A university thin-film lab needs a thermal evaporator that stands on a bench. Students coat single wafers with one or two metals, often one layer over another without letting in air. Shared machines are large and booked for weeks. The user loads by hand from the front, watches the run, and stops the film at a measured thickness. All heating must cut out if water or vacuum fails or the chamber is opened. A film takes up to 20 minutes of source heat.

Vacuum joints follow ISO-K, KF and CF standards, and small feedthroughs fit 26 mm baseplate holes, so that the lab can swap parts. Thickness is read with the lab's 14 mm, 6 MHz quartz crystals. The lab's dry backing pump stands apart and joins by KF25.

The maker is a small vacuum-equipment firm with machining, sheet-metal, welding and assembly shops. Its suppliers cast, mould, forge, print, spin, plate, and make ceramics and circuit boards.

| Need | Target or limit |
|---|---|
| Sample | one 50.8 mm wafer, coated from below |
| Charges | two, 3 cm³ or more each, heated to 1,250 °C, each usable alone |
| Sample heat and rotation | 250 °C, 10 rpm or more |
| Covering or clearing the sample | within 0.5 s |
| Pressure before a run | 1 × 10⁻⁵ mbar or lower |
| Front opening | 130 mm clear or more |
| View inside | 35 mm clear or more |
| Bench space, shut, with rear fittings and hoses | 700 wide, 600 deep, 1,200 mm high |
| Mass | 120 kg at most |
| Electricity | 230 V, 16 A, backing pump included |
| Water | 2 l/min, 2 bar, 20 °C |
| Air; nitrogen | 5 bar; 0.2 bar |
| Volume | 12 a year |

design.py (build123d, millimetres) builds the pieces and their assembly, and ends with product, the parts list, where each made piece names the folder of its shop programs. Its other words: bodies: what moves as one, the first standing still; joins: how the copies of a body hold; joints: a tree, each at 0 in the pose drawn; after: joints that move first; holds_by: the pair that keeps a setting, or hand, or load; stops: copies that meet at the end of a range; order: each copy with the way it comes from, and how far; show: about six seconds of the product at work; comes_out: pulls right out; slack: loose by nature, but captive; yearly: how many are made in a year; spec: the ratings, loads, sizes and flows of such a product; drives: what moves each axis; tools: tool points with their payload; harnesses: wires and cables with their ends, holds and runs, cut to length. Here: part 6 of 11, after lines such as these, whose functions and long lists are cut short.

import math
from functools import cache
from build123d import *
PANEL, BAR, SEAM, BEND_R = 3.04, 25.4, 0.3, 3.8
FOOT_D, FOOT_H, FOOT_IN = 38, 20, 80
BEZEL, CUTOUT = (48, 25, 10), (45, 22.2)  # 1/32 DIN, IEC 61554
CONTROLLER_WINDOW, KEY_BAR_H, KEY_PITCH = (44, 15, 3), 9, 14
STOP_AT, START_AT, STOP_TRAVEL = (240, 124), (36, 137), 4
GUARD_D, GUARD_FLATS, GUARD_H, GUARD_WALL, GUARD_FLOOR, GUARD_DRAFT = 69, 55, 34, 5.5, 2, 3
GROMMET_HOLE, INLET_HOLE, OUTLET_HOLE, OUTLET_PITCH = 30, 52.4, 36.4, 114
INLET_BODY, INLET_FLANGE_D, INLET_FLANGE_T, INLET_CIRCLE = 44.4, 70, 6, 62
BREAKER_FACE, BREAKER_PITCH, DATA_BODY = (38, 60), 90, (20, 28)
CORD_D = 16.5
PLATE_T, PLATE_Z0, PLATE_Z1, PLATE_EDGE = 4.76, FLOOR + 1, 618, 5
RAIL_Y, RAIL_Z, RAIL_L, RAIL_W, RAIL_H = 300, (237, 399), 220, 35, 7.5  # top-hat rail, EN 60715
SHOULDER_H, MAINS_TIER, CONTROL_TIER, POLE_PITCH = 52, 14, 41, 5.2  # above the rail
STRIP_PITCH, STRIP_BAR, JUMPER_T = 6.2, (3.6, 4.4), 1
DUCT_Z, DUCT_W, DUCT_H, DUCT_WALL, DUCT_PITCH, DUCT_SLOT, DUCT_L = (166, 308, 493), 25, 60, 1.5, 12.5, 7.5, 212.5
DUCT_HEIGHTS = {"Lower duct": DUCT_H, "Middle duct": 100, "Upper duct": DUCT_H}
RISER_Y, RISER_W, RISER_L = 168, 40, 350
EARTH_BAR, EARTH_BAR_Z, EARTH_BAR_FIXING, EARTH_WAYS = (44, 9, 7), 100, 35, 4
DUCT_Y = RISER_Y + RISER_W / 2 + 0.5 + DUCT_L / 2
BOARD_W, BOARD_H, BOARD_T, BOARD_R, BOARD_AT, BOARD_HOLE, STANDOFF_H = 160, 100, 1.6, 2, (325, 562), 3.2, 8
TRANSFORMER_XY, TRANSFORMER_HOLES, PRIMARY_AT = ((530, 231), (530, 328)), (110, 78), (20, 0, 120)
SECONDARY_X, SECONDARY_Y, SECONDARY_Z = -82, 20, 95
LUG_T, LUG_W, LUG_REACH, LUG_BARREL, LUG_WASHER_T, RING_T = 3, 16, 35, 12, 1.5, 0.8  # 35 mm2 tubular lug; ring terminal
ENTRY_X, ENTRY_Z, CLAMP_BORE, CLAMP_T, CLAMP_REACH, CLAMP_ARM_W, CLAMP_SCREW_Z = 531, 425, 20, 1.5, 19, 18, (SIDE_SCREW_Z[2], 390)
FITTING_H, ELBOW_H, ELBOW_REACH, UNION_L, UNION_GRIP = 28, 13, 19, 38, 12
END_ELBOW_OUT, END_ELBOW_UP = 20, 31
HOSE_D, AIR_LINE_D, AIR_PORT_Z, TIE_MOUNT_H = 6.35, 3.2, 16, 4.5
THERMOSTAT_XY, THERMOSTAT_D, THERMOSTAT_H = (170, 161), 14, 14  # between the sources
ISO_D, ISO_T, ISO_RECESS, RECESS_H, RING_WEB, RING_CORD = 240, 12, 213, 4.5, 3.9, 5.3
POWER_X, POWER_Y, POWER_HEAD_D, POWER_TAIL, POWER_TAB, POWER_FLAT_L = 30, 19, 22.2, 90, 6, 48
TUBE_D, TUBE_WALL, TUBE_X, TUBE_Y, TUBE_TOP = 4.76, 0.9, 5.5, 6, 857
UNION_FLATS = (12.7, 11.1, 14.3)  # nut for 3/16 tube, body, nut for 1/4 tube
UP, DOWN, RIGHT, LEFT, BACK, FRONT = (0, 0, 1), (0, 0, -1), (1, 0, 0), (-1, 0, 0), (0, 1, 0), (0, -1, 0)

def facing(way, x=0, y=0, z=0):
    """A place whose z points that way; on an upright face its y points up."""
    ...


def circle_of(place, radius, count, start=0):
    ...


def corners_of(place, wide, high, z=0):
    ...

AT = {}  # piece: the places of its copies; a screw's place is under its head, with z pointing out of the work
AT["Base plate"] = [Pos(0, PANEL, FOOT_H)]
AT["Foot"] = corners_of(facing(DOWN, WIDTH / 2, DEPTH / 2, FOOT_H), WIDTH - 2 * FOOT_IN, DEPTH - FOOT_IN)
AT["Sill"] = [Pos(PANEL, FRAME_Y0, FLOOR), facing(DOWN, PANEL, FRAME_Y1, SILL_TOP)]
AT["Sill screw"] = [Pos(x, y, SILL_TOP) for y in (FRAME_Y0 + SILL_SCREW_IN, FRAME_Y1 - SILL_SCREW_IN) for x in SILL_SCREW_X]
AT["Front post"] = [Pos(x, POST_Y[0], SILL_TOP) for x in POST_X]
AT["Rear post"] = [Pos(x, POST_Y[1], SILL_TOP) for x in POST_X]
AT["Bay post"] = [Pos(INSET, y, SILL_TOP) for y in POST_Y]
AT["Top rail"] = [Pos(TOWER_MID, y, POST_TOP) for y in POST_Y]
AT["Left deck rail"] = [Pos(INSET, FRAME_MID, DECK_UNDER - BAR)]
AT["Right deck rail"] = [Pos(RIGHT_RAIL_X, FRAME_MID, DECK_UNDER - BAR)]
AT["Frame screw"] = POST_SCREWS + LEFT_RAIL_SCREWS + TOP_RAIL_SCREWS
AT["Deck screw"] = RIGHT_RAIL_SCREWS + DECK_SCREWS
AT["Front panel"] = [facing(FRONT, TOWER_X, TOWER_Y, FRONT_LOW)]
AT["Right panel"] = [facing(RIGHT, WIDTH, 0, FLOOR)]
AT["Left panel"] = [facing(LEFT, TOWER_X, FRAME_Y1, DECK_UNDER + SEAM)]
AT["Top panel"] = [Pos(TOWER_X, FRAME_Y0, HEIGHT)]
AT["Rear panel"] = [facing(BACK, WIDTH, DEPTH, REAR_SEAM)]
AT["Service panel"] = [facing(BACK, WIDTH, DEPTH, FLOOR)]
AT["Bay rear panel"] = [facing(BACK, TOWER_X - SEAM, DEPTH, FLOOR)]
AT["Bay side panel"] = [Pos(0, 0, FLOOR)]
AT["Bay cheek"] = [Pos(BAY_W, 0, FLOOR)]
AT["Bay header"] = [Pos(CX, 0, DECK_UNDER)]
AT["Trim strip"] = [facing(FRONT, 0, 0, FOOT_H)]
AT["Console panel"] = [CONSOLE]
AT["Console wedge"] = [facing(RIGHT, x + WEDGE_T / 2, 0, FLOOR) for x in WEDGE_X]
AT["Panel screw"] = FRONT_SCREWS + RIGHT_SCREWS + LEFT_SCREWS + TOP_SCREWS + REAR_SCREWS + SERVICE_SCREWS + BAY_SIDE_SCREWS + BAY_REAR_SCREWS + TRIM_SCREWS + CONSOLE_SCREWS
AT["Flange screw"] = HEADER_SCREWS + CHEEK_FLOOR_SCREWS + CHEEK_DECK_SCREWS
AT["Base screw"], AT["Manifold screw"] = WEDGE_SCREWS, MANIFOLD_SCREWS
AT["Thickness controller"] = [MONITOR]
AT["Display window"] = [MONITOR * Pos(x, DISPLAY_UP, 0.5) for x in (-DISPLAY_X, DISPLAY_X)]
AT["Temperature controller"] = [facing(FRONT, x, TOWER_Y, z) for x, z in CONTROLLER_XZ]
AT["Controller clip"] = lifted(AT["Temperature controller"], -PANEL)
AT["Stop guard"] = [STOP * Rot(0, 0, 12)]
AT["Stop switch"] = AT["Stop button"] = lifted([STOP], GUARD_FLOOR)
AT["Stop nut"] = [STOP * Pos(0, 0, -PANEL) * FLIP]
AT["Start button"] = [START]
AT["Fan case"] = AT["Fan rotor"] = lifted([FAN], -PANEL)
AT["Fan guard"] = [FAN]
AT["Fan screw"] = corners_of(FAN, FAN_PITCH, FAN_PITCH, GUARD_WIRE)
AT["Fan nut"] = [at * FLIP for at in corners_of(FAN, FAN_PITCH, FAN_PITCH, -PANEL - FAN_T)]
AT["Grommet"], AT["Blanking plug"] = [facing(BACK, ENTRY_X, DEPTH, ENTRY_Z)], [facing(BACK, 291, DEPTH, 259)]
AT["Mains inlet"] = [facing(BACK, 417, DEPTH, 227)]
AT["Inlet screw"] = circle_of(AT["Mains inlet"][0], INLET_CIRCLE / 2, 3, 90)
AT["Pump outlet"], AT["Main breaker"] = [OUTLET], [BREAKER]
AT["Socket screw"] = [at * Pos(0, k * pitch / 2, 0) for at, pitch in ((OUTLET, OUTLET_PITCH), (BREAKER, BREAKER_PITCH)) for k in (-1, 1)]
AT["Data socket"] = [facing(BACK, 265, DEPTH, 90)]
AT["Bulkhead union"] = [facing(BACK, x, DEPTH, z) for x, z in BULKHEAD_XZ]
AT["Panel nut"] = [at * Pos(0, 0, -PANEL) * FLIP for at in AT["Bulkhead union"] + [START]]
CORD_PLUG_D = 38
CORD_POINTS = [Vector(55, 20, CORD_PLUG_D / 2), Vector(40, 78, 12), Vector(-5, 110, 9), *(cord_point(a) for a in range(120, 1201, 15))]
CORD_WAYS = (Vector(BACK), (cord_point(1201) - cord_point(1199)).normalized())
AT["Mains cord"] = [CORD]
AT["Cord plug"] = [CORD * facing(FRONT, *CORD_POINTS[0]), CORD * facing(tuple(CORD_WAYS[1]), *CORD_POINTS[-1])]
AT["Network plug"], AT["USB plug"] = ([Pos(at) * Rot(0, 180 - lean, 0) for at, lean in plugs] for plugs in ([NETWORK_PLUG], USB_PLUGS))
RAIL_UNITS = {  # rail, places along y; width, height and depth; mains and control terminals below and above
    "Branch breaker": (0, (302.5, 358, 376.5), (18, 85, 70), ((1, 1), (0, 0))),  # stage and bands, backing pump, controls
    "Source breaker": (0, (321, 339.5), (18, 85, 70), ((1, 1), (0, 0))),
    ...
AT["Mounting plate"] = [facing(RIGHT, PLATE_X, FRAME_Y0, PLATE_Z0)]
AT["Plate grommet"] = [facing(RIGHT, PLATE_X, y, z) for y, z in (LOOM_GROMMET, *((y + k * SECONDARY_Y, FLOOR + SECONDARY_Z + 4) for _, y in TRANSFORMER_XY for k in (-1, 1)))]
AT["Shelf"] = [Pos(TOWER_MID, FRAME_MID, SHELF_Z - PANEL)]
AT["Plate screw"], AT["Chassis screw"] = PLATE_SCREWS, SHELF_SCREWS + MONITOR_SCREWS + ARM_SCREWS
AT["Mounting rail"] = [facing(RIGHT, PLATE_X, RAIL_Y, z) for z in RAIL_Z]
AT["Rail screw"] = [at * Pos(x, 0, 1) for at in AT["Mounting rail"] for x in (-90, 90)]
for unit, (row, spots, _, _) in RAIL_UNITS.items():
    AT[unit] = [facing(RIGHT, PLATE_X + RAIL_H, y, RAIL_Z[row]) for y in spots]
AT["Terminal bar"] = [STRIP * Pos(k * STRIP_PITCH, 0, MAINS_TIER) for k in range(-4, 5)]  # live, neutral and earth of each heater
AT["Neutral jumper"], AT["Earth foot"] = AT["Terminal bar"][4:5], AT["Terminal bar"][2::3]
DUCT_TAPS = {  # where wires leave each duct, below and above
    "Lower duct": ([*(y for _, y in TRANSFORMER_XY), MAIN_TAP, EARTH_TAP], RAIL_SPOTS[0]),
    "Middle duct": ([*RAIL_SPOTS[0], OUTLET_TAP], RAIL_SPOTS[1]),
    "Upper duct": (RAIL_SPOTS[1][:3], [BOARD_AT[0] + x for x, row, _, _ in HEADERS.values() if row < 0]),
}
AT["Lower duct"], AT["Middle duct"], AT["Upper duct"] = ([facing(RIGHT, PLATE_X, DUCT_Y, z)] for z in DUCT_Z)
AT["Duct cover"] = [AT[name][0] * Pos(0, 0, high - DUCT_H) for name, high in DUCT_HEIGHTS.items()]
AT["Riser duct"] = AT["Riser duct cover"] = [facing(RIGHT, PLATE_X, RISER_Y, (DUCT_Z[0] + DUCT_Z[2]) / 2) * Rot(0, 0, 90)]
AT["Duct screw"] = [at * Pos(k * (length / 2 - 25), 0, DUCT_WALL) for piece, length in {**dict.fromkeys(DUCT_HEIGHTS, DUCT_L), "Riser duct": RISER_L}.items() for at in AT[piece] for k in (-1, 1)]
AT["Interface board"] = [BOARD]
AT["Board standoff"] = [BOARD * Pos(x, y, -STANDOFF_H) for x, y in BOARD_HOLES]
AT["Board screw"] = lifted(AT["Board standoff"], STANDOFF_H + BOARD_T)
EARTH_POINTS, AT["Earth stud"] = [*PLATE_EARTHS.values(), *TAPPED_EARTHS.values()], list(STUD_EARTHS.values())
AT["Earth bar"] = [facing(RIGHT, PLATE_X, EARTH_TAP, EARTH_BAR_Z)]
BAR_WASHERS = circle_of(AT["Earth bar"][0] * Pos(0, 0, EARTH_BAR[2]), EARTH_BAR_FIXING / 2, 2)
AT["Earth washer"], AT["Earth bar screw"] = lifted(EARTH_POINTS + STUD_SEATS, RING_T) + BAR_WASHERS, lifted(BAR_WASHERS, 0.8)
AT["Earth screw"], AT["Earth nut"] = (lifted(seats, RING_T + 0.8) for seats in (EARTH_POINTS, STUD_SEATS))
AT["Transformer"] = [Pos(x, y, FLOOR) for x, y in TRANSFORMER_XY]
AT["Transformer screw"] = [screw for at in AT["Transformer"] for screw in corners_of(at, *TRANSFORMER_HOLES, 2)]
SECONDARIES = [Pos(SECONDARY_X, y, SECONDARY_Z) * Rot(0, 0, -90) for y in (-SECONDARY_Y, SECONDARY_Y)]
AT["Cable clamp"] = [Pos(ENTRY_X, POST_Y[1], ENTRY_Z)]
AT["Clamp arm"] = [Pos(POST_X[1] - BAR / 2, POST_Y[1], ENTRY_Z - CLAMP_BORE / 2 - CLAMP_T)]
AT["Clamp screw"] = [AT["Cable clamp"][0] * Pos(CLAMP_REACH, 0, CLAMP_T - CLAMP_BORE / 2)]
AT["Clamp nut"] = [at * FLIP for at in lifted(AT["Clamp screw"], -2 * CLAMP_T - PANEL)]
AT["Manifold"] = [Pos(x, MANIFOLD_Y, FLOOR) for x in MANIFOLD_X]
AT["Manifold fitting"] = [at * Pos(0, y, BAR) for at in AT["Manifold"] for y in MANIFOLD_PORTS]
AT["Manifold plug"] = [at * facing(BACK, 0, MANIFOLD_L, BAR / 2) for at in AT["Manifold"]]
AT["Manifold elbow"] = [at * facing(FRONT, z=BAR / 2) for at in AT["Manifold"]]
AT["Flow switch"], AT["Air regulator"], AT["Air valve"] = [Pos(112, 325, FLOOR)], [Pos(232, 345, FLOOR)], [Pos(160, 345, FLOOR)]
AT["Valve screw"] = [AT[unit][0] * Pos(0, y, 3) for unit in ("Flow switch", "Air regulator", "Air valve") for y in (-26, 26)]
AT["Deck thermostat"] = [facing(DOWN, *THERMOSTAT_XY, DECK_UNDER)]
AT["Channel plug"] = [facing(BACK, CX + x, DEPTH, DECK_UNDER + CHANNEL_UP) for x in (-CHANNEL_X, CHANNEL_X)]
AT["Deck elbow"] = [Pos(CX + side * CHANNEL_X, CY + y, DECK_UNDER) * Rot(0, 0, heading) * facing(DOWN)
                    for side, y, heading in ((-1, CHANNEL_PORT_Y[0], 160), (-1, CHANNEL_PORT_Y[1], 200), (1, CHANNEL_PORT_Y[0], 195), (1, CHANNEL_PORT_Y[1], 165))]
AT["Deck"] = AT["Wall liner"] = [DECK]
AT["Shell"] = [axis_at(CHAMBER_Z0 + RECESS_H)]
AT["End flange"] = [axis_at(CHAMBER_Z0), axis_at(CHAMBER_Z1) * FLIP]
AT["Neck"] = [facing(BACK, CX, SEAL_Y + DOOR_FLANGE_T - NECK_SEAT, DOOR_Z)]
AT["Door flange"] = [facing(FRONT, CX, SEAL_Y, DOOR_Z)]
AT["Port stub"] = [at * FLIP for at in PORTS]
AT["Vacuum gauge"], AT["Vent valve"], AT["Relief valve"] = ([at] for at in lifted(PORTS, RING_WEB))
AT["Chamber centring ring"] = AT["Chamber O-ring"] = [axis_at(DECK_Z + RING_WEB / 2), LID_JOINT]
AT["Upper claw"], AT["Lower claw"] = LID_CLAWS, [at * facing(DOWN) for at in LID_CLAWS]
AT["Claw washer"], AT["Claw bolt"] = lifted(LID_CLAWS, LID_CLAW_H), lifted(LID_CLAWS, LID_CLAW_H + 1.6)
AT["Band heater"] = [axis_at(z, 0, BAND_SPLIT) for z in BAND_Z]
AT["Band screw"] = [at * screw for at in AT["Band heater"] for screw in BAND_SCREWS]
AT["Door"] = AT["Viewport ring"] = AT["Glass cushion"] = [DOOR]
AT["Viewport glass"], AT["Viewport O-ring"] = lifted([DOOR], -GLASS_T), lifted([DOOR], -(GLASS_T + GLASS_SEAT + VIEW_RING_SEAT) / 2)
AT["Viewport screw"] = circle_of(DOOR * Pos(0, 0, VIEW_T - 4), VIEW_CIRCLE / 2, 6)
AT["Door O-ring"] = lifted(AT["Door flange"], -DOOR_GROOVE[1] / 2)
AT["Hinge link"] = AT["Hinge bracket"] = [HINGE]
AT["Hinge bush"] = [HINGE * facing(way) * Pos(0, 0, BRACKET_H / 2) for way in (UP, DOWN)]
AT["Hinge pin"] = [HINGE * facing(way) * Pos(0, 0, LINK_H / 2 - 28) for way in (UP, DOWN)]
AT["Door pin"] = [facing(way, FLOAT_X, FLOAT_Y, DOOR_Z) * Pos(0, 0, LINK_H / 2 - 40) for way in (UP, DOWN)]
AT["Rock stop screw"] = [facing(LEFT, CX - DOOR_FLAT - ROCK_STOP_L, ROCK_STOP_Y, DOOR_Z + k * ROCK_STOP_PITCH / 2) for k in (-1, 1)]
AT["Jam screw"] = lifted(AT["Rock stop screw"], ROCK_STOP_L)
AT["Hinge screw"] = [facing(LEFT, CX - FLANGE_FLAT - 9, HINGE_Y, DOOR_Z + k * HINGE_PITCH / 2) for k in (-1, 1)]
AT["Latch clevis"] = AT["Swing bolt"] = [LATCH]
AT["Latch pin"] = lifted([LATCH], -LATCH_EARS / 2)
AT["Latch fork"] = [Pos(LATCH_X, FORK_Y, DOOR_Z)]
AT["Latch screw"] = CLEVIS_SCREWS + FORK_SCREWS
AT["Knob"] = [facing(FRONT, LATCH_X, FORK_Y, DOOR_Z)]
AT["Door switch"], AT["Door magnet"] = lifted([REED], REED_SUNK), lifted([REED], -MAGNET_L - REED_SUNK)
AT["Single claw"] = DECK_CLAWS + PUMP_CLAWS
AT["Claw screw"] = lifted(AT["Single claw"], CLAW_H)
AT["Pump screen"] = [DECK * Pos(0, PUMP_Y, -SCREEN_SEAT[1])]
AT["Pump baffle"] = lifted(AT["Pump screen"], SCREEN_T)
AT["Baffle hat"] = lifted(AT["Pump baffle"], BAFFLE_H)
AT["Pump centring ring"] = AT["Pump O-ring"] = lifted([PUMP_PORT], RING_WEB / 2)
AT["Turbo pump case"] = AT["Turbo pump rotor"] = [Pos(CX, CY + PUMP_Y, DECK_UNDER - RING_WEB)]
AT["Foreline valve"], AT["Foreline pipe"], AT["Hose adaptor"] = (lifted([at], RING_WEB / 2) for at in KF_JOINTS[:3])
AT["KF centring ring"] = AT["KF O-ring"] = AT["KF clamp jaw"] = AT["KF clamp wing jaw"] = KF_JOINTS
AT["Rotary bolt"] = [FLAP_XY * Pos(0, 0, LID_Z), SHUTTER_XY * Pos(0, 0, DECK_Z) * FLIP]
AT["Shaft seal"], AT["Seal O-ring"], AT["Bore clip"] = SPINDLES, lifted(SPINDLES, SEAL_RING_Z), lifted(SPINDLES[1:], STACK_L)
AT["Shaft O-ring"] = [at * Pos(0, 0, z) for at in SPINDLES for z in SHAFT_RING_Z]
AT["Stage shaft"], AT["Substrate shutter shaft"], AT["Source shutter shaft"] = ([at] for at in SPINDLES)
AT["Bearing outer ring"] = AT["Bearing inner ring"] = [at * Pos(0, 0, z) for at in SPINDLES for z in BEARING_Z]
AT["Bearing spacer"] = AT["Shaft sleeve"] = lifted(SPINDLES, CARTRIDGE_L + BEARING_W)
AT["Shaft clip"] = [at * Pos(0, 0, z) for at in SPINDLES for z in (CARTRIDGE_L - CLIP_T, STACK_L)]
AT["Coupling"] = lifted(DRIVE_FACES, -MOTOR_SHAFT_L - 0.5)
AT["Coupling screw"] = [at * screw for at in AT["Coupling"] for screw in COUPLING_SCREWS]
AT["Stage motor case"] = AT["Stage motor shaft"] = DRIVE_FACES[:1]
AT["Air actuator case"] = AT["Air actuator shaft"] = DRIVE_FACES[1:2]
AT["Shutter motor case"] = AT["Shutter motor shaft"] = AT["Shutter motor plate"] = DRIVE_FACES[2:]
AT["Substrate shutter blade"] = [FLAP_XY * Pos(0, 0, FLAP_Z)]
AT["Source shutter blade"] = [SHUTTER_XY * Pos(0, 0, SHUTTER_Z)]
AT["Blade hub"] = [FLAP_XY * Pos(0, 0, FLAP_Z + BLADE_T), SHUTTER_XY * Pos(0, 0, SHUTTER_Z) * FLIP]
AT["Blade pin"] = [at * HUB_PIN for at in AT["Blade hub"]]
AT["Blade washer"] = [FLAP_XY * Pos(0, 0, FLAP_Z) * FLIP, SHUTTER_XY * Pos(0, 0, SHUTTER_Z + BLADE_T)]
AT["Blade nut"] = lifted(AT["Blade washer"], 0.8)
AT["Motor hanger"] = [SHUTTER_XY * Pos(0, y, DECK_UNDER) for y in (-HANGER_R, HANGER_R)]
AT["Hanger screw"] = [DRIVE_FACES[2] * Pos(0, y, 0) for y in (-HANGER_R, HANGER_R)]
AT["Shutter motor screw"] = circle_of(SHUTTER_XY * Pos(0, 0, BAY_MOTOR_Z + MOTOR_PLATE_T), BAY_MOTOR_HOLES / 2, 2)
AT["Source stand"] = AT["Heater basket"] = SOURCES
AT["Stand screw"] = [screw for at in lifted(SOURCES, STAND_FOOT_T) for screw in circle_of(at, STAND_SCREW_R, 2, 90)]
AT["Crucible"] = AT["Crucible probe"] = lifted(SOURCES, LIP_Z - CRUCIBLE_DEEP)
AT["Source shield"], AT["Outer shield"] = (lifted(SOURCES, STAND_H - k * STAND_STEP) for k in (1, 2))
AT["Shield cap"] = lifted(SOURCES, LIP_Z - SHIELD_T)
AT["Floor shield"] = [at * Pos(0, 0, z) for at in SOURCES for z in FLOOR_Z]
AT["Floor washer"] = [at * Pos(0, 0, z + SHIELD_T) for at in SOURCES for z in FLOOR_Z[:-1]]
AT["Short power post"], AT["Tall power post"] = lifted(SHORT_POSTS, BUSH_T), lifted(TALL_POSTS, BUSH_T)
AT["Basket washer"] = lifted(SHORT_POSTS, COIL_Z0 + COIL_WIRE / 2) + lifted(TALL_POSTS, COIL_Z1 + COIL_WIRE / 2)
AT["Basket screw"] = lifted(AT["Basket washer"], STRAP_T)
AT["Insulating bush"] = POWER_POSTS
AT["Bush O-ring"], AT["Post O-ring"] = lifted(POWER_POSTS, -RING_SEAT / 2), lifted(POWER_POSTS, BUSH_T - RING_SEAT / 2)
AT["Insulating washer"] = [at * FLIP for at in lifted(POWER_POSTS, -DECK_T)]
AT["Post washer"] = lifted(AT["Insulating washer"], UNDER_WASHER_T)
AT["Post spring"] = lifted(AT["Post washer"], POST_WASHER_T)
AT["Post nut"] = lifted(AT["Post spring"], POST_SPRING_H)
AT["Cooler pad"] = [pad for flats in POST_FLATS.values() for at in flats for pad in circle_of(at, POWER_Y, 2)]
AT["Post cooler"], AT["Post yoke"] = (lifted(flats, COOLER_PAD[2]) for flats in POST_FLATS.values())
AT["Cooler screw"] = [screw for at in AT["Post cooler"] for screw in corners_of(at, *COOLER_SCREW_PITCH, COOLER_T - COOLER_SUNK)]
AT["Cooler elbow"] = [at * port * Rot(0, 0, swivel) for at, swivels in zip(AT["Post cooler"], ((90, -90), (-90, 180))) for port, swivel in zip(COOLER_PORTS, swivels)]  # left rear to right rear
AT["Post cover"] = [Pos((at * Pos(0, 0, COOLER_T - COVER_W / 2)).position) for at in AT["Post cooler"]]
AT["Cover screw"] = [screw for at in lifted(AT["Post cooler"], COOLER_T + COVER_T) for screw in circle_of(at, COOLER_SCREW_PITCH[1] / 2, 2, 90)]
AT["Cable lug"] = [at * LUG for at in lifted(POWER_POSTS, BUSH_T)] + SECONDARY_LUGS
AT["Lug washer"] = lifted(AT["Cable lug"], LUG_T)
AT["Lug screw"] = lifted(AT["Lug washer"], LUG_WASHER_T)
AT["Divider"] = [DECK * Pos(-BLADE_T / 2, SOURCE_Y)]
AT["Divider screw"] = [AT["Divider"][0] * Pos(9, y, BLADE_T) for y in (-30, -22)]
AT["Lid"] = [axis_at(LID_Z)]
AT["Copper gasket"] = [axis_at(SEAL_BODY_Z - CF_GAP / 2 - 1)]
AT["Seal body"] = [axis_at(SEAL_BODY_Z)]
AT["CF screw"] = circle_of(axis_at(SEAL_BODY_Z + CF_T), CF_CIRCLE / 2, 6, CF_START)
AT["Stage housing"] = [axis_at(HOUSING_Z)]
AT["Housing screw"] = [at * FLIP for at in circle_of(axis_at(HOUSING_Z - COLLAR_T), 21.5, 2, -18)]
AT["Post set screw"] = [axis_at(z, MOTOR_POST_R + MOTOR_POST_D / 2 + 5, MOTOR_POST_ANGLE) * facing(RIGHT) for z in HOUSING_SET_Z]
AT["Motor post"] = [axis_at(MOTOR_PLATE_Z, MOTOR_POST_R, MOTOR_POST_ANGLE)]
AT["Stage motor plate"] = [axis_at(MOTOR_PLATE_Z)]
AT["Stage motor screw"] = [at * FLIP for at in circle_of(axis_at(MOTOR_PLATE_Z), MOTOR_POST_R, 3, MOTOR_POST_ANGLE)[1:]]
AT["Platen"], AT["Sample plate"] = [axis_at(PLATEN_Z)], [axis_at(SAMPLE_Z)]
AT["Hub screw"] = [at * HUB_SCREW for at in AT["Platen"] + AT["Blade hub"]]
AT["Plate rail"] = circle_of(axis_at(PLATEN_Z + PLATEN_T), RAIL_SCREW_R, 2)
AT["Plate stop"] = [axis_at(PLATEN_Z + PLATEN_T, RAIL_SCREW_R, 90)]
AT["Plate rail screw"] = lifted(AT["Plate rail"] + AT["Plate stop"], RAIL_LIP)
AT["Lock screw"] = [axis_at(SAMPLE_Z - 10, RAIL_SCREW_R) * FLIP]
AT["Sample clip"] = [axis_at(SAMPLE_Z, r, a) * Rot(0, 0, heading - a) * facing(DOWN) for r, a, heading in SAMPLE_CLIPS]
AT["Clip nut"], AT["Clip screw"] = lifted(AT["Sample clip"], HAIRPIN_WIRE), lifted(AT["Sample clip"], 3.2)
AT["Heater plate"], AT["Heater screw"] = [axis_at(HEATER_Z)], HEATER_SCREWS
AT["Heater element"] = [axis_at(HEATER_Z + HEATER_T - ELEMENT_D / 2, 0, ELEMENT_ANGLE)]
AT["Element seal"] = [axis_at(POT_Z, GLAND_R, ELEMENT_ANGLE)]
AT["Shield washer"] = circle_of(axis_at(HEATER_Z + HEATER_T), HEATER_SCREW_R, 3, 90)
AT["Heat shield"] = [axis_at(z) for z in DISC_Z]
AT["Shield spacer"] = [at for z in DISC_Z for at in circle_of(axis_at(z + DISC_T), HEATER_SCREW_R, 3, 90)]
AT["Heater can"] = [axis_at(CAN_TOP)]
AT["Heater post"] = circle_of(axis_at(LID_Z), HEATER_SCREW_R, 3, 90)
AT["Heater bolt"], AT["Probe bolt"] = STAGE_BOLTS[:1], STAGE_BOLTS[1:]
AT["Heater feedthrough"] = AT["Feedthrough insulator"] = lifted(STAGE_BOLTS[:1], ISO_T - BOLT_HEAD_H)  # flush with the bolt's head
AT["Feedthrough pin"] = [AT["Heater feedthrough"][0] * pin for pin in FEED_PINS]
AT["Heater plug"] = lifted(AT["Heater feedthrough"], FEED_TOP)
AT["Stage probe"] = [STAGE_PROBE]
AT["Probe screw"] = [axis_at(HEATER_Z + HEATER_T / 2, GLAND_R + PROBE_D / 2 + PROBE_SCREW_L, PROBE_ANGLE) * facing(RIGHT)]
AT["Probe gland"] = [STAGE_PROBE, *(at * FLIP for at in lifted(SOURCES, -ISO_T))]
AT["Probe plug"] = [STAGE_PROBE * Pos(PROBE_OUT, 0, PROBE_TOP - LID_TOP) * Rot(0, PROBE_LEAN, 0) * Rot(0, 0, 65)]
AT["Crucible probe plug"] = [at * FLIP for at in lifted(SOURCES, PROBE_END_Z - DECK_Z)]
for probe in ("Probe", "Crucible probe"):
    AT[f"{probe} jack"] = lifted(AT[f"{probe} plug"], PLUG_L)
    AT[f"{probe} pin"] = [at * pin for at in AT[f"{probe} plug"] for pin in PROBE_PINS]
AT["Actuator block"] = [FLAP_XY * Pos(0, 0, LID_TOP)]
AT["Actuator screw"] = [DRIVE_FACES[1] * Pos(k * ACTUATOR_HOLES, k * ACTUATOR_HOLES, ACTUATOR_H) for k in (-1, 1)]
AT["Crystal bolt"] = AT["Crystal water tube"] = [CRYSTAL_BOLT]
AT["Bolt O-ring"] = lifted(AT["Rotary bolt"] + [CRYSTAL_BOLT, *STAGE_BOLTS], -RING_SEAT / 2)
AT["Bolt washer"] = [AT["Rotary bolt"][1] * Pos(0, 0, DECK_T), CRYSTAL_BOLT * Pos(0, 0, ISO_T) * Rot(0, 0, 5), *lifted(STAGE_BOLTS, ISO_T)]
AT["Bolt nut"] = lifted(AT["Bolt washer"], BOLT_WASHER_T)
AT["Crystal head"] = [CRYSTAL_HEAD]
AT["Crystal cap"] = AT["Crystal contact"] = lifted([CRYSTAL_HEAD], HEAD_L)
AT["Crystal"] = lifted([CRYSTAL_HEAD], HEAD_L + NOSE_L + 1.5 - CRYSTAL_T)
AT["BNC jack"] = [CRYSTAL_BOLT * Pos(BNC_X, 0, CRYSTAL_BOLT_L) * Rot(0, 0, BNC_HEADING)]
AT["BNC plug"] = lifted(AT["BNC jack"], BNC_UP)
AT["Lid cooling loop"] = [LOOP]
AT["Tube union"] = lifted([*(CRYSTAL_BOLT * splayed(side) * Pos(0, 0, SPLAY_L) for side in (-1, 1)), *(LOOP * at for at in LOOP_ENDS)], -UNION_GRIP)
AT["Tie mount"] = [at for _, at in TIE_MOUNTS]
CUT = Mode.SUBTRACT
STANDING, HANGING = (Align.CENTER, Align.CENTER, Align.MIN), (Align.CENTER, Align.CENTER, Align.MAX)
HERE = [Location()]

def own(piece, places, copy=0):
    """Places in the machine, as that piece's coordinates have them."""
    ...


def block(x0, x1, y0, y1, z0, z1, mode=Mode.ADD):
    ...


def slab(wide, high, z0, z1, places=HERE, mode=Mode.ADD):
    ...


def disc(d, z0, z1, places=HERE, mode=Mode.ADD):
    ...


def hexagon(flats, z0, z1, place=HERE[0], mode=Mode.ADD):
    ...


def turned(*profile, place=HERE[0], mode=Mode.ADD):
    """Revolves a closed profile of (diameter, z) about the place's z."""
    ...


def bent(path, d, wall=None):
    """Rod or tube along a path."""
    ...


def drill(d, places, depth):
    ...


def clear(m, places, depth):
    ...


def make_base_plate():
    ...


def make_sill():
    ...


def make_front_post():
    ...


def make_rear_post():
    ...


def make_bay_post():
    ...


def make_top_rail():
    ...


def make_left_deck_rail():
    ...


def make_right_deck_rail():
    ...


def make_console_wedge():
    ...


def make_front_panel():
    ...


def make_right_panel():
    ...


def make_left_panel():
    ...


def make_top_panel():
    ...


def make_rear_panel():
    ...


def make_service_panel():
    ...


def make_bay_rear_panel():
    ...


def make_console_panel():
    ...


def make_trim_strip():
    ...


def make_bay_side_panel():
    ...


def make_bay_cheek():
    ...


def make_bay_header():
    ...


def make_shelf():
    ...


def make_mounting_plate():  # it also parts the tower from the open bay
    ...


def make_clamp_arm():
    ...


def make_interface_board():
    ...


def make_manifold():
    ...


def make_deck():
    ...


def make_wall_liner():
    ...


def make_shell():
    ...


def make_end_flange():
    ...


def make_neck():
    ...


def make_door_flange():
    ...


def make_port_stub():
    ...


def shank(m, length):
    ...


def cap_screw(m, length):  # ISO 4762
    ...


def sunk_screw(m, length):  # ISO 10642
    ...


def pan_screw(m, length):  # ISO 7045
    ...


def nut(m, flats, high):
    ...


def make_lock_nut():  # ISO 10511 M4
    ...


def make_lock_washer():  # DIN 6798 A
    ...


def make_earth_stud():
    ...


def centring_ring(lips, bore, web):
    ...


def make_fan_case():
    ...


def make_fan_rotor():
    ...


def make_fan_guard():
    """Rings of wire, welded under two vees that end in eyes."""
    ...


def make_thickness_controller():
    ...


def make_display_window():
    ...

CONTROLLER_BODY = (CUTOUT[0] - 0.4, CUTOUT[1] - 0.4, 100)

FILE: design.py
@cache
def make_temperature_controller():
    (wide, high, proud), (*window, sunk) = BEZEL, CONTROLLER_WINDOW
    bar = (KEY_BAR_H - high) / 2
    with BuildPart() as piece:
        Box(*BEZEL, align=STANDING)
        fillet(piece.edges().filter_by(Axis.Z), 2)
        chamfer(piece.edges().group_by(Axis.Z)[-1], 0.5)
        with BuildSketch(Plane.XY.offset(proud)):  # the display lies behind sloping walls
            with Locations((0, (high - window[1]) / 2 - 1)):
                Rectangle(*window)
        extrude(amount=-sunk, taper=35, mode=CUT)
        disc(KEY_BAR_H - 0.5, 2 - wide / 2, wide / 2 - 2, [facing(RIGHT, 0, bar, proud - 2.5)])  # rounded bar, with three keys
        disc(4, proud, proud + 2.5, [Pos(k * KEY_PITCH, bar) for k in (-1, 0, 1)])
        Box(*CONTROLLER_BODY, align=HANGING)
    return piece.part


@cache
def make_controller_clip():
    with BuildPart() as piece:
        slab(52, 29, -10, 0)
        slab(*CONTROLLER_BODY[:2], -10, 0, mode=CUT)
    return piece.part

@cache
def make_stop_guard():
    with BuildPart() as piece:
        for wall, floor, mode in ((0, 0, Mode.ADD), (GUARD_WALL, GUARD_FLOOR, CUT)):
            with BuildSketch(Plane.XY.offset(floor)):
                Circle(GUARD_D / 2 - wall)
                Rectangle(GUARD_FLATS - 2 * wall, GUARD_D, mode=Mode.INTERSECT)
            extrude(amount=GUARD_H - floor, taper=-GUARD_DRAFT, mode=mode)
        Hole(22.4 / 2)
        fillet(piece.edges().group_by(Axis.Z)[-1], 1.5)
        with BuildSketch(Plane.YZ):  # finger notches
            with Locations((0, GUARD_H)):
                RectangleRounded(32, 34, 5)
        extrude(amount=GUARD_D, both=True, mode=CUT)
    return piece.part


@cache
def make_stop_switch():
    with BuildPart() as piece:
        turned((0, -45), (20, -45), (20, -18), (22, -18), (22, 0), (29, 0), (29, 11), (14.1, 11), (14.1, -STOP_TRAVEL), (0, -STOP_TRAVEL))
    return piece.part


@cache
def make_stop_button():
    with BuildPart() as piece:
        turned((0, 0), (14, 0), (14, 11 + STOP_TRAVEL), (34, 11 + STOP_TRAVEL), (38, 18), (38, 26), (0, 26))
        fillet(piece.edges().sort_by(Axis.Z)[-1], 2.5)
    return piece.part


@cache
def make_start_button():
    with BuildPart() as piece:
        turned((0, -22), (10, -22), (10, -14), (12, -14), (12, 0), (15, 0), (15, 1), (13, 2), (10, 2), (10, 2.8), (0, 2.8))
    return piece.part


@cache
def grommet(grip):
    hole, back = GROMMET_HOLE, -grip
    with BuildPart() as piece:
        turned((hole - 4, 1.5), (hole + 5, 1.5), (hole + 7, 0), (hole, 0), (hole, back), (hole + 2, back), (hole - 1, back - 3), (hole - 4, back - 3))
    return piece.part


@cache
def make_blanking_plug():
    with BuildPart() as piece:
        add(grommet(PANEL))
        disc(GROMMET_HOLE, 0, 1.5)
    return piece.part


@cache
def make_mains_inlet():
    collar, back = INLET_HOLE - 0.4, -PANEL - INLET_FLANGE_T
    with BuildPart() as piece:
        turned((0, -40), (INLET_BODY, -40), (INLET_BODY, back), (INLET_FLANGE_D, back), (INLET_FLANGE_D, -PANEL), (collar, -PANEL), (collar, 0), (collar - 1, 1.5), (39, 1.5), (39, -24), (0, -24))
        slab(1.6, 7, -24, -6, circle_of(HERE[0], 11, 3, 90))
        drill(3, own("Mains inlet", AT["Inlet screw"]), -back)  # M3 inserts in the flange behind the panel
    return piece.part


def strap(wide, pitch):
    """The mounting strap behind a panel, tapped M4."""
    slab(wide, pitch + 12, -PANEL - 4, -PANEL)
    drill(4, [Pos(0, k * pitch / 2) for k in (-1, 1)], PANEL + 4)


@cache
def make_pump_outlet():
    with BuildPart() as piece:
        turned((0, -32), (OUTLET_HOLE - 0.4, -32), (OUTLET_HOLE - 0.4, 4), (OUTLET_HOLE - 2.4, 5), (0, 5))
        strap(20, OUTLET_PITCH)
        slab(2, 7, -12, 5, circle_of(HERE[0], 9, 3, 90), CUT)
    return piece.part


@cache
def make_main_breaker():
    wide, high = BREAKER_FACE
    with BuildPart() as piece:
        slab(wide, high, -45, 3)
        strap(wide, BREAKER_PITCH)
        slab(8, 9, 0, 16, [Pos(x, 0) * Rot(-25, 0, 0) for x in (-9.5, 9.5)])  # toggles and their tie bar
        disc(5, -16, 16, [Rot(-25, 0, 0) * facing(RIGHT, z=12)])
    return piece.part


@cache
def make_data_socket():
    wide, high = DATA_BODY
    with BuildPart() as piece:
        slab(wide + 6, high + 6, 0, 6)
        slab(wide + 0.2, high + 0.2, -25, 0)
        slab(wide + 1.4, 6, -PANEL - 3, -PANEL)  # catches
        slab(8.5, 7.8, -3, 6, mode=CUT)  # USB type B
    return piece.part


@cache
def make_mains_cord():
    with BuildLine():
        coil = Spline(*CORD_POINTS, tangents=CORD_WAYS, tangent_scalars=(1, 1))
    with BuildPart() as piece:
        bent(Wire([coil.trim(k / 24, (k + 1) / 24) for k in range(24)]), CORD_D)
    return piece.part


@cache
def make_cord_plug():
    with BuildPart() as piece:
        turned((0, 0), (24, 0), (CORD_PLUG_D, 16), (CORD_PLUG_D, 60), (CORD_PLUG_D - 4, 62), (0, 62))
    return piece.part


@cache
def make_network_plug():  # RJ45, IEC 60603-7
    with BuildPart() as piece:
        slab(11.7, 8, 0, 8)
        block(-5.85, 5.85, -4, 2.6, 8, 22.5)
        with BuildSketch(Plane.YZ):  # latch
            Polygon((2.6, 22.5), (2.6, 19.5), (6.2, 6), (7, 6.2), (3.4, 21.5), align=None)
        extrude(amount=1.6, both=True)
        slab(0.55, 2, 18.5, 22.5, [Pos(1.02 * (k - 3.5), -4) for k in range(8)], CUT)  # the contacts' comb
    return piece.part


@cache
def make_usb_plug():  # USB type A
    with BuildPart() as piece:
        slab(15, 8, 12, 34)
        chamfer(piece.edges().filter_by(Axis.Y).group_by(Axis.Z)[0], 3.5)
        turned((0, 0), (5.5, 0), (7.5, 12), (0, 12))
        slab(12, 4.5, 34, 46)
        block(-5.7, 5.7, -1.95, 0, 37, 46, CUT)
    return piece.part


@cache
def make_mounting_rail():
    with BuildPart() as piece:
        slab(RAIL_L, 27, 0, RAIL_H)
        slab(RAIL_L, RAIL_W, RAIL_H - 1, RAIL_H)
        slab(RAIL_L, 25, 1, RAIL_H, mode=CUT)
        clear(4, own("Mounting rail", AT["Rail screw"][:2]), 1)
    return piece.part


def terminal_rows(unit):
    """Each row of a unit's screw terminals: its tier, side and count."""
    return [(tier, side, count) for tier, counts in zip((MAINS_TIER, CONTROL_TIER), RAIL_UNITS[unit][3]) for side, count in zip((-1, 1), counts) if count]


def pole_pitch(unit):
    return STRIP_PITCH if unit == "Terminal strip" else POLE_PITCH


def rail_housing(unit):
    """A housing that snaps on the rail at z = 0: wires enter from above and below, their screws lie in the shoulders."""
    wide, high, deep = RAIL_UNITS[unit][2]
    shoulder = min(SHOULDER_H, deep - 6)
    slab(wide, high, -3, shoulder)
    slab(wide, high - 32, 0, deep)
    slab(wide, RAIL_W, -1, 0, mode=CUT)
    slab(wide, RAIL_W - 1.2, -3, 0, mode=CUT)
    for tier, side, count in terminal_rows(unit):
        poles = [pole_pitch(unit) * (k - (count - 1) / 2) for k in range(count)]
        drill(3.5, [Pos(x, side * (high / 2 - (4 if tier == MAINS_TIER else 11)), shoulder) for x in poles], 3)
        slab(4.2, 5, -1.5, 0, [facing((0, side, 0), x, side * high / 2, tier) for x in poles], CUT)
    return wide, high, deep


@cache
def breaker(unit):
    with BuildPart() as piece:
        _, _, deep = rail_housing(unit)
        slab(12, 6, -3, 9, [Pos(0, 3, deep) * Rot(-30, 0, 0)])  # toggle
    return piece.part


@cache
def make_neutral_block():
    with BuildPart() as piece:
        rail_housing("Neutral block")
    return piece.part


@cache
def make_earth_bar():  # a clamp for each conductor
    _, wide, high = EARTH_BAR
    ways = [STRIP_PITCH * (k - (EARTH_WAYS - 1) / 2) for k in range(EARTH_WAYS)]
    with BuildPart() as piece:
        Box(*EARTH_BAR, align=STANDING)
        disc(5, high, high + 3, [Pos(x, 0) for x in ways])
        slab(5, 0.8, high + 2, high + 3, [Pos(x, 0) for x in ways], CUT)
        drill(4.2, [facing(BACK, x, wide / 2, high / 2) for x in ways], 1.5)
        clear(4, own("Earth bar", BAR_WASHERS), high)
    return piece.part


@cache
def make_contactor():
    with BuildPart() as piece:
        _, _, deep = rail_housing("Contactor")
        slab(16, 10, deep - 3, deep, mode=CUT)  # shows the armature
    return piece.part


@cache
def cooled_unit(unit):
    with BuildPart() as piece:
        wide, high, deep = rail_housing(unit)
        ribs = int(wide / 5) - 1
        slab(2.5, high, deep - 12, deep, [Pos(5 * (k - (ribs - 1) / 2), 0) for k in range(ribs)], CUT)
    return piece.part


@cache
def make_terminal_bar():
    length = RAIL_UNITS["Terminal strip"][2][1]
    with BuildPart() as piece:
        Box(STRIP_BAR[0], length, STRIP_BAR[1])
        screws = [Pos(0, k * (length / 2 - 4)) for k in (-1, 1)]
        disc(2.5, 0, 15, screws)
        disc(3.4, 15, 18, screws)
        slab(3.4, 0.6, 17, 18, screws, CUT)
    return piece.part


@cache
def make_neutral_jumper():
    top = RAIL_UNITS["Terminal strip"][2][2] - MAINS_TIER
    with BuildPart() as piece:
        slab(6 * STRIP_PITCH + 3, JUMPER_T, top - 4, top)
        slab(3, JUMPER_T, STRIP_BAR[1] / 2, top, [Pos(3 * k * STRIP_PITCH, 0) for k in (-1, 0, 1)])
    return piece.part


@cache
def make_earth_foot():  # it bears on both flanges of the rail
    with BuildPart() as piece:
        slab(3, RAIL_W, -MAINS_TIER, 3 - MAINS_TIER)
        slab(3, 10, -MAINS_TIER, -STRIP_BAR[1] / 2)
    return piece.part


@cache
def make_terminal_strip():
    metal = [at * make() for name, make in (("Terminal bar", make_terminal_bar), ("Neutral jumper", make_neutral_jumper), ("Earth foot", make_earth_foot)) for at in own("Terminal strip", AT[name])]
    with BuildPart() as piece:
        _, high, deep = rail_housing("Terminal strip")
        slab(0.4, high, deep - 1, deep, [Pos(STRIP_PITCH * (k - 4.5), 0) for k in range(10)], CUT)
        slab(7 * STRIP_PITCH, 3, deep - 1, deep + 2)  # the jumper's cap
        add(metal, mode=CUT)
    return piece.part


def duct(length, wide, high, mouths, mouth):
    """Slotted trunking along x; the fingers' tips step in, with a bead for the cover. They are broken out at the mouths, each an x and a side."""
    half, neck, t = wide / 2, high - 8, DUCT_WALL
    count = round(length / DUCT_PITCH)
    with BuildPart() as piece:
        with BuildSketch(Plane.YZ):
            Polygon((0, 0), (half, 0), (half, neck), (half - t, neck), (half - t, neck + 3), (half - t + 0.5, neck + 3), (half - t, high - t), (half - t - 1, high - t), (half - t - 1, neck - 1), (half - t, neck - 2), (half - t, t), (0, t), align=None)
            mirror(about=Plane.YZ)
        extrude(amount=length / 2, both=True)
        slab(DUCT_SLOT, wide, 10, high, [Pos(DUCT_PITCH * (k - (count - 1) / 2), 0) for k in range(count)], CUT)
        slab(mouth, half, 10, high, [Pos(x, side * half / 2) for x, side in mouths], CUT)
        clear(4, [Pos(k * (length / 2 - 25), 0, t) for k in (-1, 1)], t)
    return piece.part


@cache
def level_duct(name):
    fingers = {((y - DUCT_Y) // DUCT_PITCH + 0.5, side) for side, taps in zip((-1, 1), DUCT_TAPS[name]) for y in taps}
    return duct(DUCT_L, DUCT_W, DUCT_HEIGHTS[name], [(k * DUCT_PITCH, side) for k, side in sorted(fingers)], DUCT_PITCH)


@cache
def make_riser_duct():
    return duct(RISER_L, RISER_W, DUCT_H, [(z - AT["Riser duct"][0].position.Z, -1) for z in DUCT_Z], 35)


@cache
def duct_cover(length, wide):
    half, neck, t = wide / 2, DUCT_H - 8, DUCT_WALL
    with BuildPart() as piece:
        with BuildSketch(Plane.YZ):
            Polygon((0, DUCT_H - t), (half - 1, DUCT_H - t), (half - 1, neck + 3), (half - t, neck + 3), (half - 1, neck + 1), (half, neck + 1), (half, DUCT_H), (0, DUCT_H), align=None)
            mirror(about=Plane.YZ)
        extrude(amount=length / 2, both=True)
    return piece.part


@cache
def make_cable_lug():
    with BuildPart() as piece:
        disc(LUG_W, 0, LUG_T)
        block(-LUG_W / 2, LUG_W / 2, -14, 0, 0, LUG_T)
        turned((0, 11), (8, 11), (LUG_BARREL, 14), (LUG_BARREL, LUG_REACH), (0, LUG_REACH), place=facing(FRONT, z=LUG_BARREL / 2))  # crimped solid on its cable
        drill(6.4, [Pos(0, 0, LUG_T)], LUG_T)
    return piece.part


@cache
def make_cable_clamp():
    low = -CLAMP_BORE / 2 - CLAMP_T
    with BuildPart() as piece:
        disc(-2 * low, -6, 6, [facing(BACK)])
        block(0, CLAMP_REACH + 6, -6, 6, low, low + 2 * CLAMP_T)
        disc(CLAMP_BORE, -6, 6, [facing(BACK)], CUT)
        clear(4, own("Cable clamp", AT["Clamp screw"]), 2 * CLAMP_T)
    return piece.part


@cache
def make_board_standoff():
    with BuildPart() as piece:
        hexagon(5.5, 0, STANDOFF_H)
        disc(3, -4, 0)
        disc(3, 2, STANDOFF_H, mode=CUT)
    return piece.part


@cache
def make_transformer():
    with BuildPart() as piece:
        block(-42, 42, -46, 46, 26, 92)  # winding
        fillet(piece.edges().filter_by(Axis.Z), 14)
        slab(133, 60, 2, 113)  # core
        slab(133, 92, 0, 2)  # feet
        clear(5, corners_of(HERE[0], *TRANSFORMER_HOLES, 2), 2)
        for y in (-SECONDARY_Y, SECONDARY_Y):  # secondary bars, tapped M6
            block(SECONDARY_X - 9, -60, y - 9, y + 9, SECONDARY_Z - POWER_TAB, SECONDARY_Z)
        drill(6, SECONDARIES, POWER_TAB)
        block(20, 45, -15, 15, 113, 128)  # primary terminals
    return piece.part


@cache
def make_foot():
    with BuildPart() as piece:
        turned((0, -7), (6, -7), (6, 0), (FOOT_D, 0), (FOOT_D - 5, FOOT_H), (0, FOOT_H))
    return piece.part


# ---------------------------------------------------------------- bought water and air parts


@cache
def make_manifold_fitting():
    with BuildPart() as piece:
        disc(10, -6, FITTING_H)
        hexagon(14, 0, 7)
        hexagon(14, 14, FITTING_H - 2)
        Hole(2.25)
    return piece.part


@cache
def make_manifold_elbow():
    outlet = facing(BACK, z=END_ELBOW_OUT)
    with BuildPart() as piece:
        disc(10, -6, END_ELBOW_OUT)
        slab(13, 13, END_ELBOW_OUT - 10, END_ELBOW_OUT + 6.5)
        disc(10, 0, END_ELBOW_UP, [outlet])
        hexagon(14, END_ELBOW_UP - 14, END_ELBOW_UP - 2, outlet)
        disc(5, -6, END_ELBOW_OUT + 3, mode=CUT)
        disc(4.5, 0, END_ELBOW_UP, [outlet], CUT)
    return piece.part


@cache
def screw_plug(m, length):  # DIN 906
    with BuildPart() as piece:
        turned(*shank(m, length), (m, 0), (0, 0))
        hexagon(m / 2, -length / 2, 0, mode=CUT)
    return piece.part

@cache
def make_deck_elbow():
    outlet = [facing(RIGHT, z=ELBOW_H)]
    with BuildPart() as piece:
        disc(10, -4, 0)
        hexagon(14, 0, 5)
        slab(13, 13, 5, ELBOW_H + 6.5)
        disc(12, 0, ELBOW_REACH, outlet)
        disc(5, -4, ELBOW_H + 3, mode=CUT)
        disc(4.5, 0, ELBOW_REACH, outlet, CUT)
    return piece.part


@cache
def make_tube_union():
    with BuildPart() as piece:
        disc(9.5, 0, UNION_L)
        for flats, span in zip(UNION_FLATS, ((1, 12), (16, 22), (26, UNION_L - 1))):
            hexagon(flats, *span)
        Hole(1.5)
        disc(TUBE_D, 0, UNION_GRIP, mode=CUT)
    return piece.part


@cache
def make_bulkhead_union():
    with BuildPart() as piece:
        disc(12, -20, 14)
        hexagon(17, 0, 5)
        Hole(2.25)
    return piece.part


@cache
def make_tie_mount():
    with BuildPart() as piece:
        slab(12.7, 12.7, 0, 1.2)
        slab(9, 4, 0, TIE_MOUNT_H)
        slab(5, 4, 1.2, TIE_MOUNT_H - 1.2, mode=CUT)
    return piece.part


@cache
def make_deck_thermostat():
    with BuildPart() as piece:
        turned(*shank(4, 6), (4, 0), (THERMOSTAT_D, 0), (THERMOSTAT_D, THERMOSTAT_H - 1), (THERMOSTAT_D - 2, THERMOSTAT_H), (0, THERMOSTAT_H))
        hexagon(THERMOSTAT_D + 1, 0, 4)
    return piece.part


def valve_foot(wide):
    slab(wide, 62, 0, 3)
    clear(4, [Pos(0, y, 3) for y in (-26, 26)], 3)


def push_in_ports(places, z):
    disc(11, z, z + 10, places)
    disc(4, z - 8, z + 10, places, CUT)


@cache
def make_flow_switch():
    with BuildPart() as piece:
        valve_foot(28)
        slab(28, 42, 3, 35)
        push_in_ports([Pos(0, y) for y in (-12, 12)], 35)
    return piece.part


@cache
def make_air_regulator():
    with BuildPart() as piece:
        valve_foot(36)
        slab(36, 36, 3, 40)
        turned((0, 40), (30, 40), (30, 52), (26, 52), (25, 76), (0, 76))
        turned((0, 0), (26, 0), (26, 3.5), (23, 3.5), (23, 2.5), (0, 2.5), place=facing(FRONT, 0, -18, 25))  # gauge
        push_in_ports([facing(way, z=AIR_PORT_Z) for way in (LEFT, RIGHT)], 18)
    return piece.part


@cache
def make_air_valve():
    with BuildPart() as piece:
        valve_foot(18)
        slab(18, 42, 3, 30)
        block(-29, -9, -10, 10, 5, 28)  # solenoid
        push_in_ports([Pos(0, y) for y in (-8, 8)], 30)
        push_in_ports([facing(RIGHT, z=AIR_PORT_Z)], 9)
        disc(8, 9, 21, [facing(RIGHT, 0, y, AIR_PORT_Z) for y in (-14, 14)])  # exhaust throttles, which set the shutter's speed
    return piece.part


# ---------------------------------------------------------------- assembly

if __name__ == "__main__":
    assembly = Compound(children=[
        *[at * make_base_plate() for at in AT["Base plate"]],  # Base plate
        *[at * make_foot() for at in AT["Foot"]],  # Foot
        *[at * make_sill() for at in AT["Sill"]],  # Sill
        *[at * pan_screw(4, 20) for at in AT["Sill screw"]],  # Sill screw
        *[at * make_front_post() for at in AT["Front post"]],  # Front post
        *[at * make_rear_post() for at in AT["Rear post"]],  # Rear post
        *[at * make_bay_post() for at in AT["Bay post"]],  # Bay post
        *[at * make_top_rail() for at in AT["Top rail"]],  # Top rail
        *[at * make_left_deck_rail() for at in AT["Left deck rail"]],  # Left deck rail
        *[at * make_right_deck_rail() for at in AT["Right deck rail"]],  # Right deck rail
        *[at * cap_screw(6, 30) for at in AT["Frame screw"]],  # Frame screw
        *[at * cap_screw(6, 35) for at in AT["Deck screw"]],  # Deck screw
        *[at * make_front_panel() for at in AT["Front panel"]],  # Front panel
        *[at * make_right_panel() for at in AT["Right panel"]],  # Right panel
        *[at * make_left_panel() for at in AT["Left panel"]],  # Left panel
        *[at * make_top_panel() for at in AT["Top panel"]],  # Top panel
        *[at * make_rear_panel() for at in AT["Rear panel"]],  # Rear panel
        *[at * make_service_panel() for at in AT["Service panel"]],  # Service panel
        *[at * make_bay_rear_panel() for at in AT["Bay rear panel"]],  # Bay rear panel
        *[at * make_bay_side_panel() for at in AT["Bay side panel"]],  # Bay side panel
        *[at * make_bay_cheek() for at in AT["Bay cheek"]],  # Bay cheek
        *[at * make_bay_header() for at in AT["Bay header"]],  # Bay header
        *[at * make_trim_strip() for at in AT["Trim strip"]],  # Trim strip
        *[at * make_console_panel() for at in AT["Console panel"]],  # Console panel
        *[at * make_console_wedge() for at in AT["Console wedge"]],  # Console wedge
        *[at * sunk_screw(3, 8) for at in AT["Panel screw"]],  # Panel screw
        *[at * cap_screw(4, 10) for at in AT["Flange screw"]],  # Flange screw
        *[at * cap_screw(4, 12) for at in AT["Base screw"]],  # Base screw
        *[at * make_thickness_controller() for at in AT["Thickness controller"]],  # Thickness controller
        *[at * make_display_window() for at in AT["Display window"]],  # Display window
        *[at * make_temperature_controller() for at in AT["Temperature controller"]],  # Temperature controller
        *[at * make_controller_clip() for at in AT["Controller clip"]],  # Controller clip
        *[at * make_stop_guard() for at in AT["Stop guard"]],  # Stop guard
        *[at * make_stop_switch() for at in AT["Stop switch"]],  # Stop switch
        *[at * make_stop_button() for at in AT["Stop button"]],  # Stop button
        *[at * nut(22, 27, 6) for at in AT["Stop nut"]],  # Stop nut
        *[at * make_start_button() for at in AT["Start button"]],  # Start button
        *[at * make_fan_case() for at in AT["Fan case"]],  # Fan case
        *[at * make_fan_rotor() for at in AT["Fan rotor"]],  # Fan rotor
        *[at * make_fan_guard() for at in AT["Fan guard"]],  # Fan guard
        *[at * pan_screw(4, 35) for at in AT["Fan screw"]],  # Fan screw
        *[at * make_lock_nut() for at in AT["Fan nut"]],  # Fan nut
        *[at * grommet(PANEL) for at in AT["Grommet"]],  # Grommet
        *[at * make_blanking_plug() for at in AT["Blanking plug"]],  # Blanking plug
        *[at * make_mains_inlet() for at in AT["Mains inlet"]],  # Mains inlet
        *[at * sunk_screw(3, 8) for at in AT["Inlet screw"]],  # Inlet screw
        *[at * make_pump_outlet() for at in AT["Pump outlet"]],  # Pump outlet
        *[at * make_main_breaker() for at in AT["Main breaker"]],  # Main breaker
        *[at * pan_screw(4, 8) for at in AT["Socket screw"]],  # Socket screw
        *[at * make_data_socket() for at in AT["Data socket"]],  # Data socket
        *[at * make_mains_cord() for at in AT["Mains cord"]],  # Mains cord
        *[at * make_cord_plug() for at in AT["Cord plug"]],  # Cord plug
        *[at * make_network_plug() for at in AT["Network plug"]],  # Network plug
        *[at * make_usb_plug() for at in AT["USB plug"]],  # USB plug
        *[at * make_mounting_plate() for at in AT["Mounting plate"]],  # Mounting plate
        *[at * grommet(PLATE_T) for at in AT["Plate grommet"]],  # Plate grommet
        *[at * cap_screw(3, 10) for at in AT["Plate screw"]],  # Plate screw
        *[at * make_shelf() for at in AT["Shelf"]],  # Shelf
        *[at * cap_screw(3, 8) for at in AT["Chassis screw"]],  # Chassis screw
        *[at * make_mounting_rail() for at in AT["Mounting rail"]],  # Mounting rail
        *[at * pan_screw(4, 6) for at in AT["Rail screw"]],  # Rail screw
        *[at * breaker("Branch breaker") for at in AT["Branch breaker"]],  # Branch breaker
        *[at * breaker("Source breaker") for at in AT["Source breaker"]],  # Source breaker
        *[at * make_contactor() for at in AT["Contactor"]],  # Contactor
        *[at * cooled_unit("Power supply") for at in AT["Power supply"]],  # Power supply
        *[at * cooled_unit("Solid state relay") for at in AT["Solid state relay"]],  # Solid state relay
        *[at * cooled_unit("Thyristor controller") for at in AT["Thyristor controller"]],  # Thyristor controller
        *[at * make_terminal_strip() for at in AT["Terminal strip"]],  # Terminal strip
        *[at * make_terminal_bar() for at in AT["Terminal bar"]],  # Terminal bar
        *[at * make_neutral_jumper() for at in AT["Neutral jumper"]],  # Neutral jumper
        *[at * make_earth_foot() for at in AT["Earth foot"]],  # Earth foot
        *[at * make_neutral_block() for at in AT["Neutral block"]],  # Neutral block
        *[at * make_earth_bar() for at in AT["Earth bar"]],  # Earth bar
        *[at * cap_screw(4, 12) for at in AT["Earth bar screw"]],  # Earth bar screw
        *[at * level_duct("Lower duct") for at in AT["Lower duct"]],  # Lower duct
        *[at * level_duct("Middle duct") for at in AT["Middle duct"]],  # Middle duct
        *[at * level_duct("Upper duct") for at in AT["Upper duct"]],  # Upper duct
        *[at * duct_cover(DUCT_L - DUCT_SLOT, DUCT_W) for at in AT["Duct cover"]],  # Duct cover
        *[at * make_riser_duct() for at in AT["Riser duct"]],  # Riser duct
        *[at * duct_cover(RISER_L, RISER_W) for at in AT["Riser duct cover"]],  # Riser duct cover
        *[at * pan_screw(4, 6) for at in AT["Duct screw"]],  # Duct screw
        *[at * make_clamp_arm() for at in AT["Clamp arm"]],  # Clamp arm
        *[at * make_cable_clamp() for at in AT["Cable clamp"]],  # Cable clamp
        *[at * cap_screw(4, 12) for at in AT["Clamp screw"]],  # Clamp screw
        *[at * make_lock_nut() for at in AT["Clamp nut"]],  # Clamp nut
        *[at * make_interface_board() for at in AT["Interface board"]],  # Interface board
        *[at * make_board_standoff() for at in AT["Board standoff"]],  # Board standoff
        *[at * pan_screw(3, 6) for at in AT["Board screw"]],  # Board screw
        *[at * cap_screw(4, 6) for at in AT["Earth screw"]],  # Earth screw
        *[at * make_lock_washer() for at in AT["Earth washer"]],  # Earth washer
        *[at * make_earth_stud() for at in AT["Earth stud"]],  # Earth stud
        *[at * nut(4, 7, 3.2) for at in AT["Earth nut"]],  # Earth nut
        *[at * make_transformer() for at in AT["Transformer"]],  # Transformer
        *[at * cap_screw(5, 12) for at in AT["Transformer screw"]],  # Transformer screw
        *[at * make_manifold() for at in AT["Manifold"]],  # Manifold
        *[at * make_manifold_fitting() for at in AT["Manifold fitting"]],  # Manifold fitting
        *[at * make_manifold_elbow() for at in AT["Manifold elbow"]],  # Manifold elbow
        *[at * cap_screw(4, 16) for at in AT["Manifold screw"]],  # Manifold screw
        *[at * screw_plug(10, 8) for at in AT["Manifold plug"]],  # Manifold plug
        *[at * make_flow_switch() for at in AT["Flow switch"]],  # Flow switch
        *[at * make_air_regulator() for at in AT["Air regulator"]],  # Air regulator
        *[at * make_air_valve() for at in AT["Air valve"]],  # Air valve
        *[at * cap_screw(4, 10) for at in AT["Valve screw"]],  # Valve screw
        *[at * make_tie_mount() for at in AT["Tie mount"]],  # Tie mount
        *[at * screw_plug(8, 8) for at in AT["Channel plug"]],  # Channel plug
        *[at * make_deck_elbow() for at in AT["Deck elbow"]],  # Deck elbow
        *[at * make_deck_thermostat() for at in AT["Deck thermostat"]],  # Deck thermostat
        *[at * make_bulkhead_union() for at in AT["Bulkhead union"]],  # Bulkhead union
        *[at * nut(12, 18, 6) for at in AT["Panel nut"]],  # Panel nut
        *[at * make_deck() for at in AT["Deck"]],  # Deck
        *[at * make_shell() for at in AT["Shell"]],  # Shell
        *[at * make_end_flange() for at in AT["End flange"]],  # End flange
        *[at * make_neck() for at in AT["Neck"]],  # Neck
        *[at * make_door_flange() for at in AT["Door flange"]],  # Door flange
        *[at * make_port_stub() for at in AT["Port stub"]],  # Port stub
        *[at * make_wall_liner() for at in AT["Wall liner"]],  # Wall liner
        *[at * centring_ring(ISO_RECESS - 0.3, 207, 215) for at in AT["Chamber centring ring"]],  # Chamber centring ring
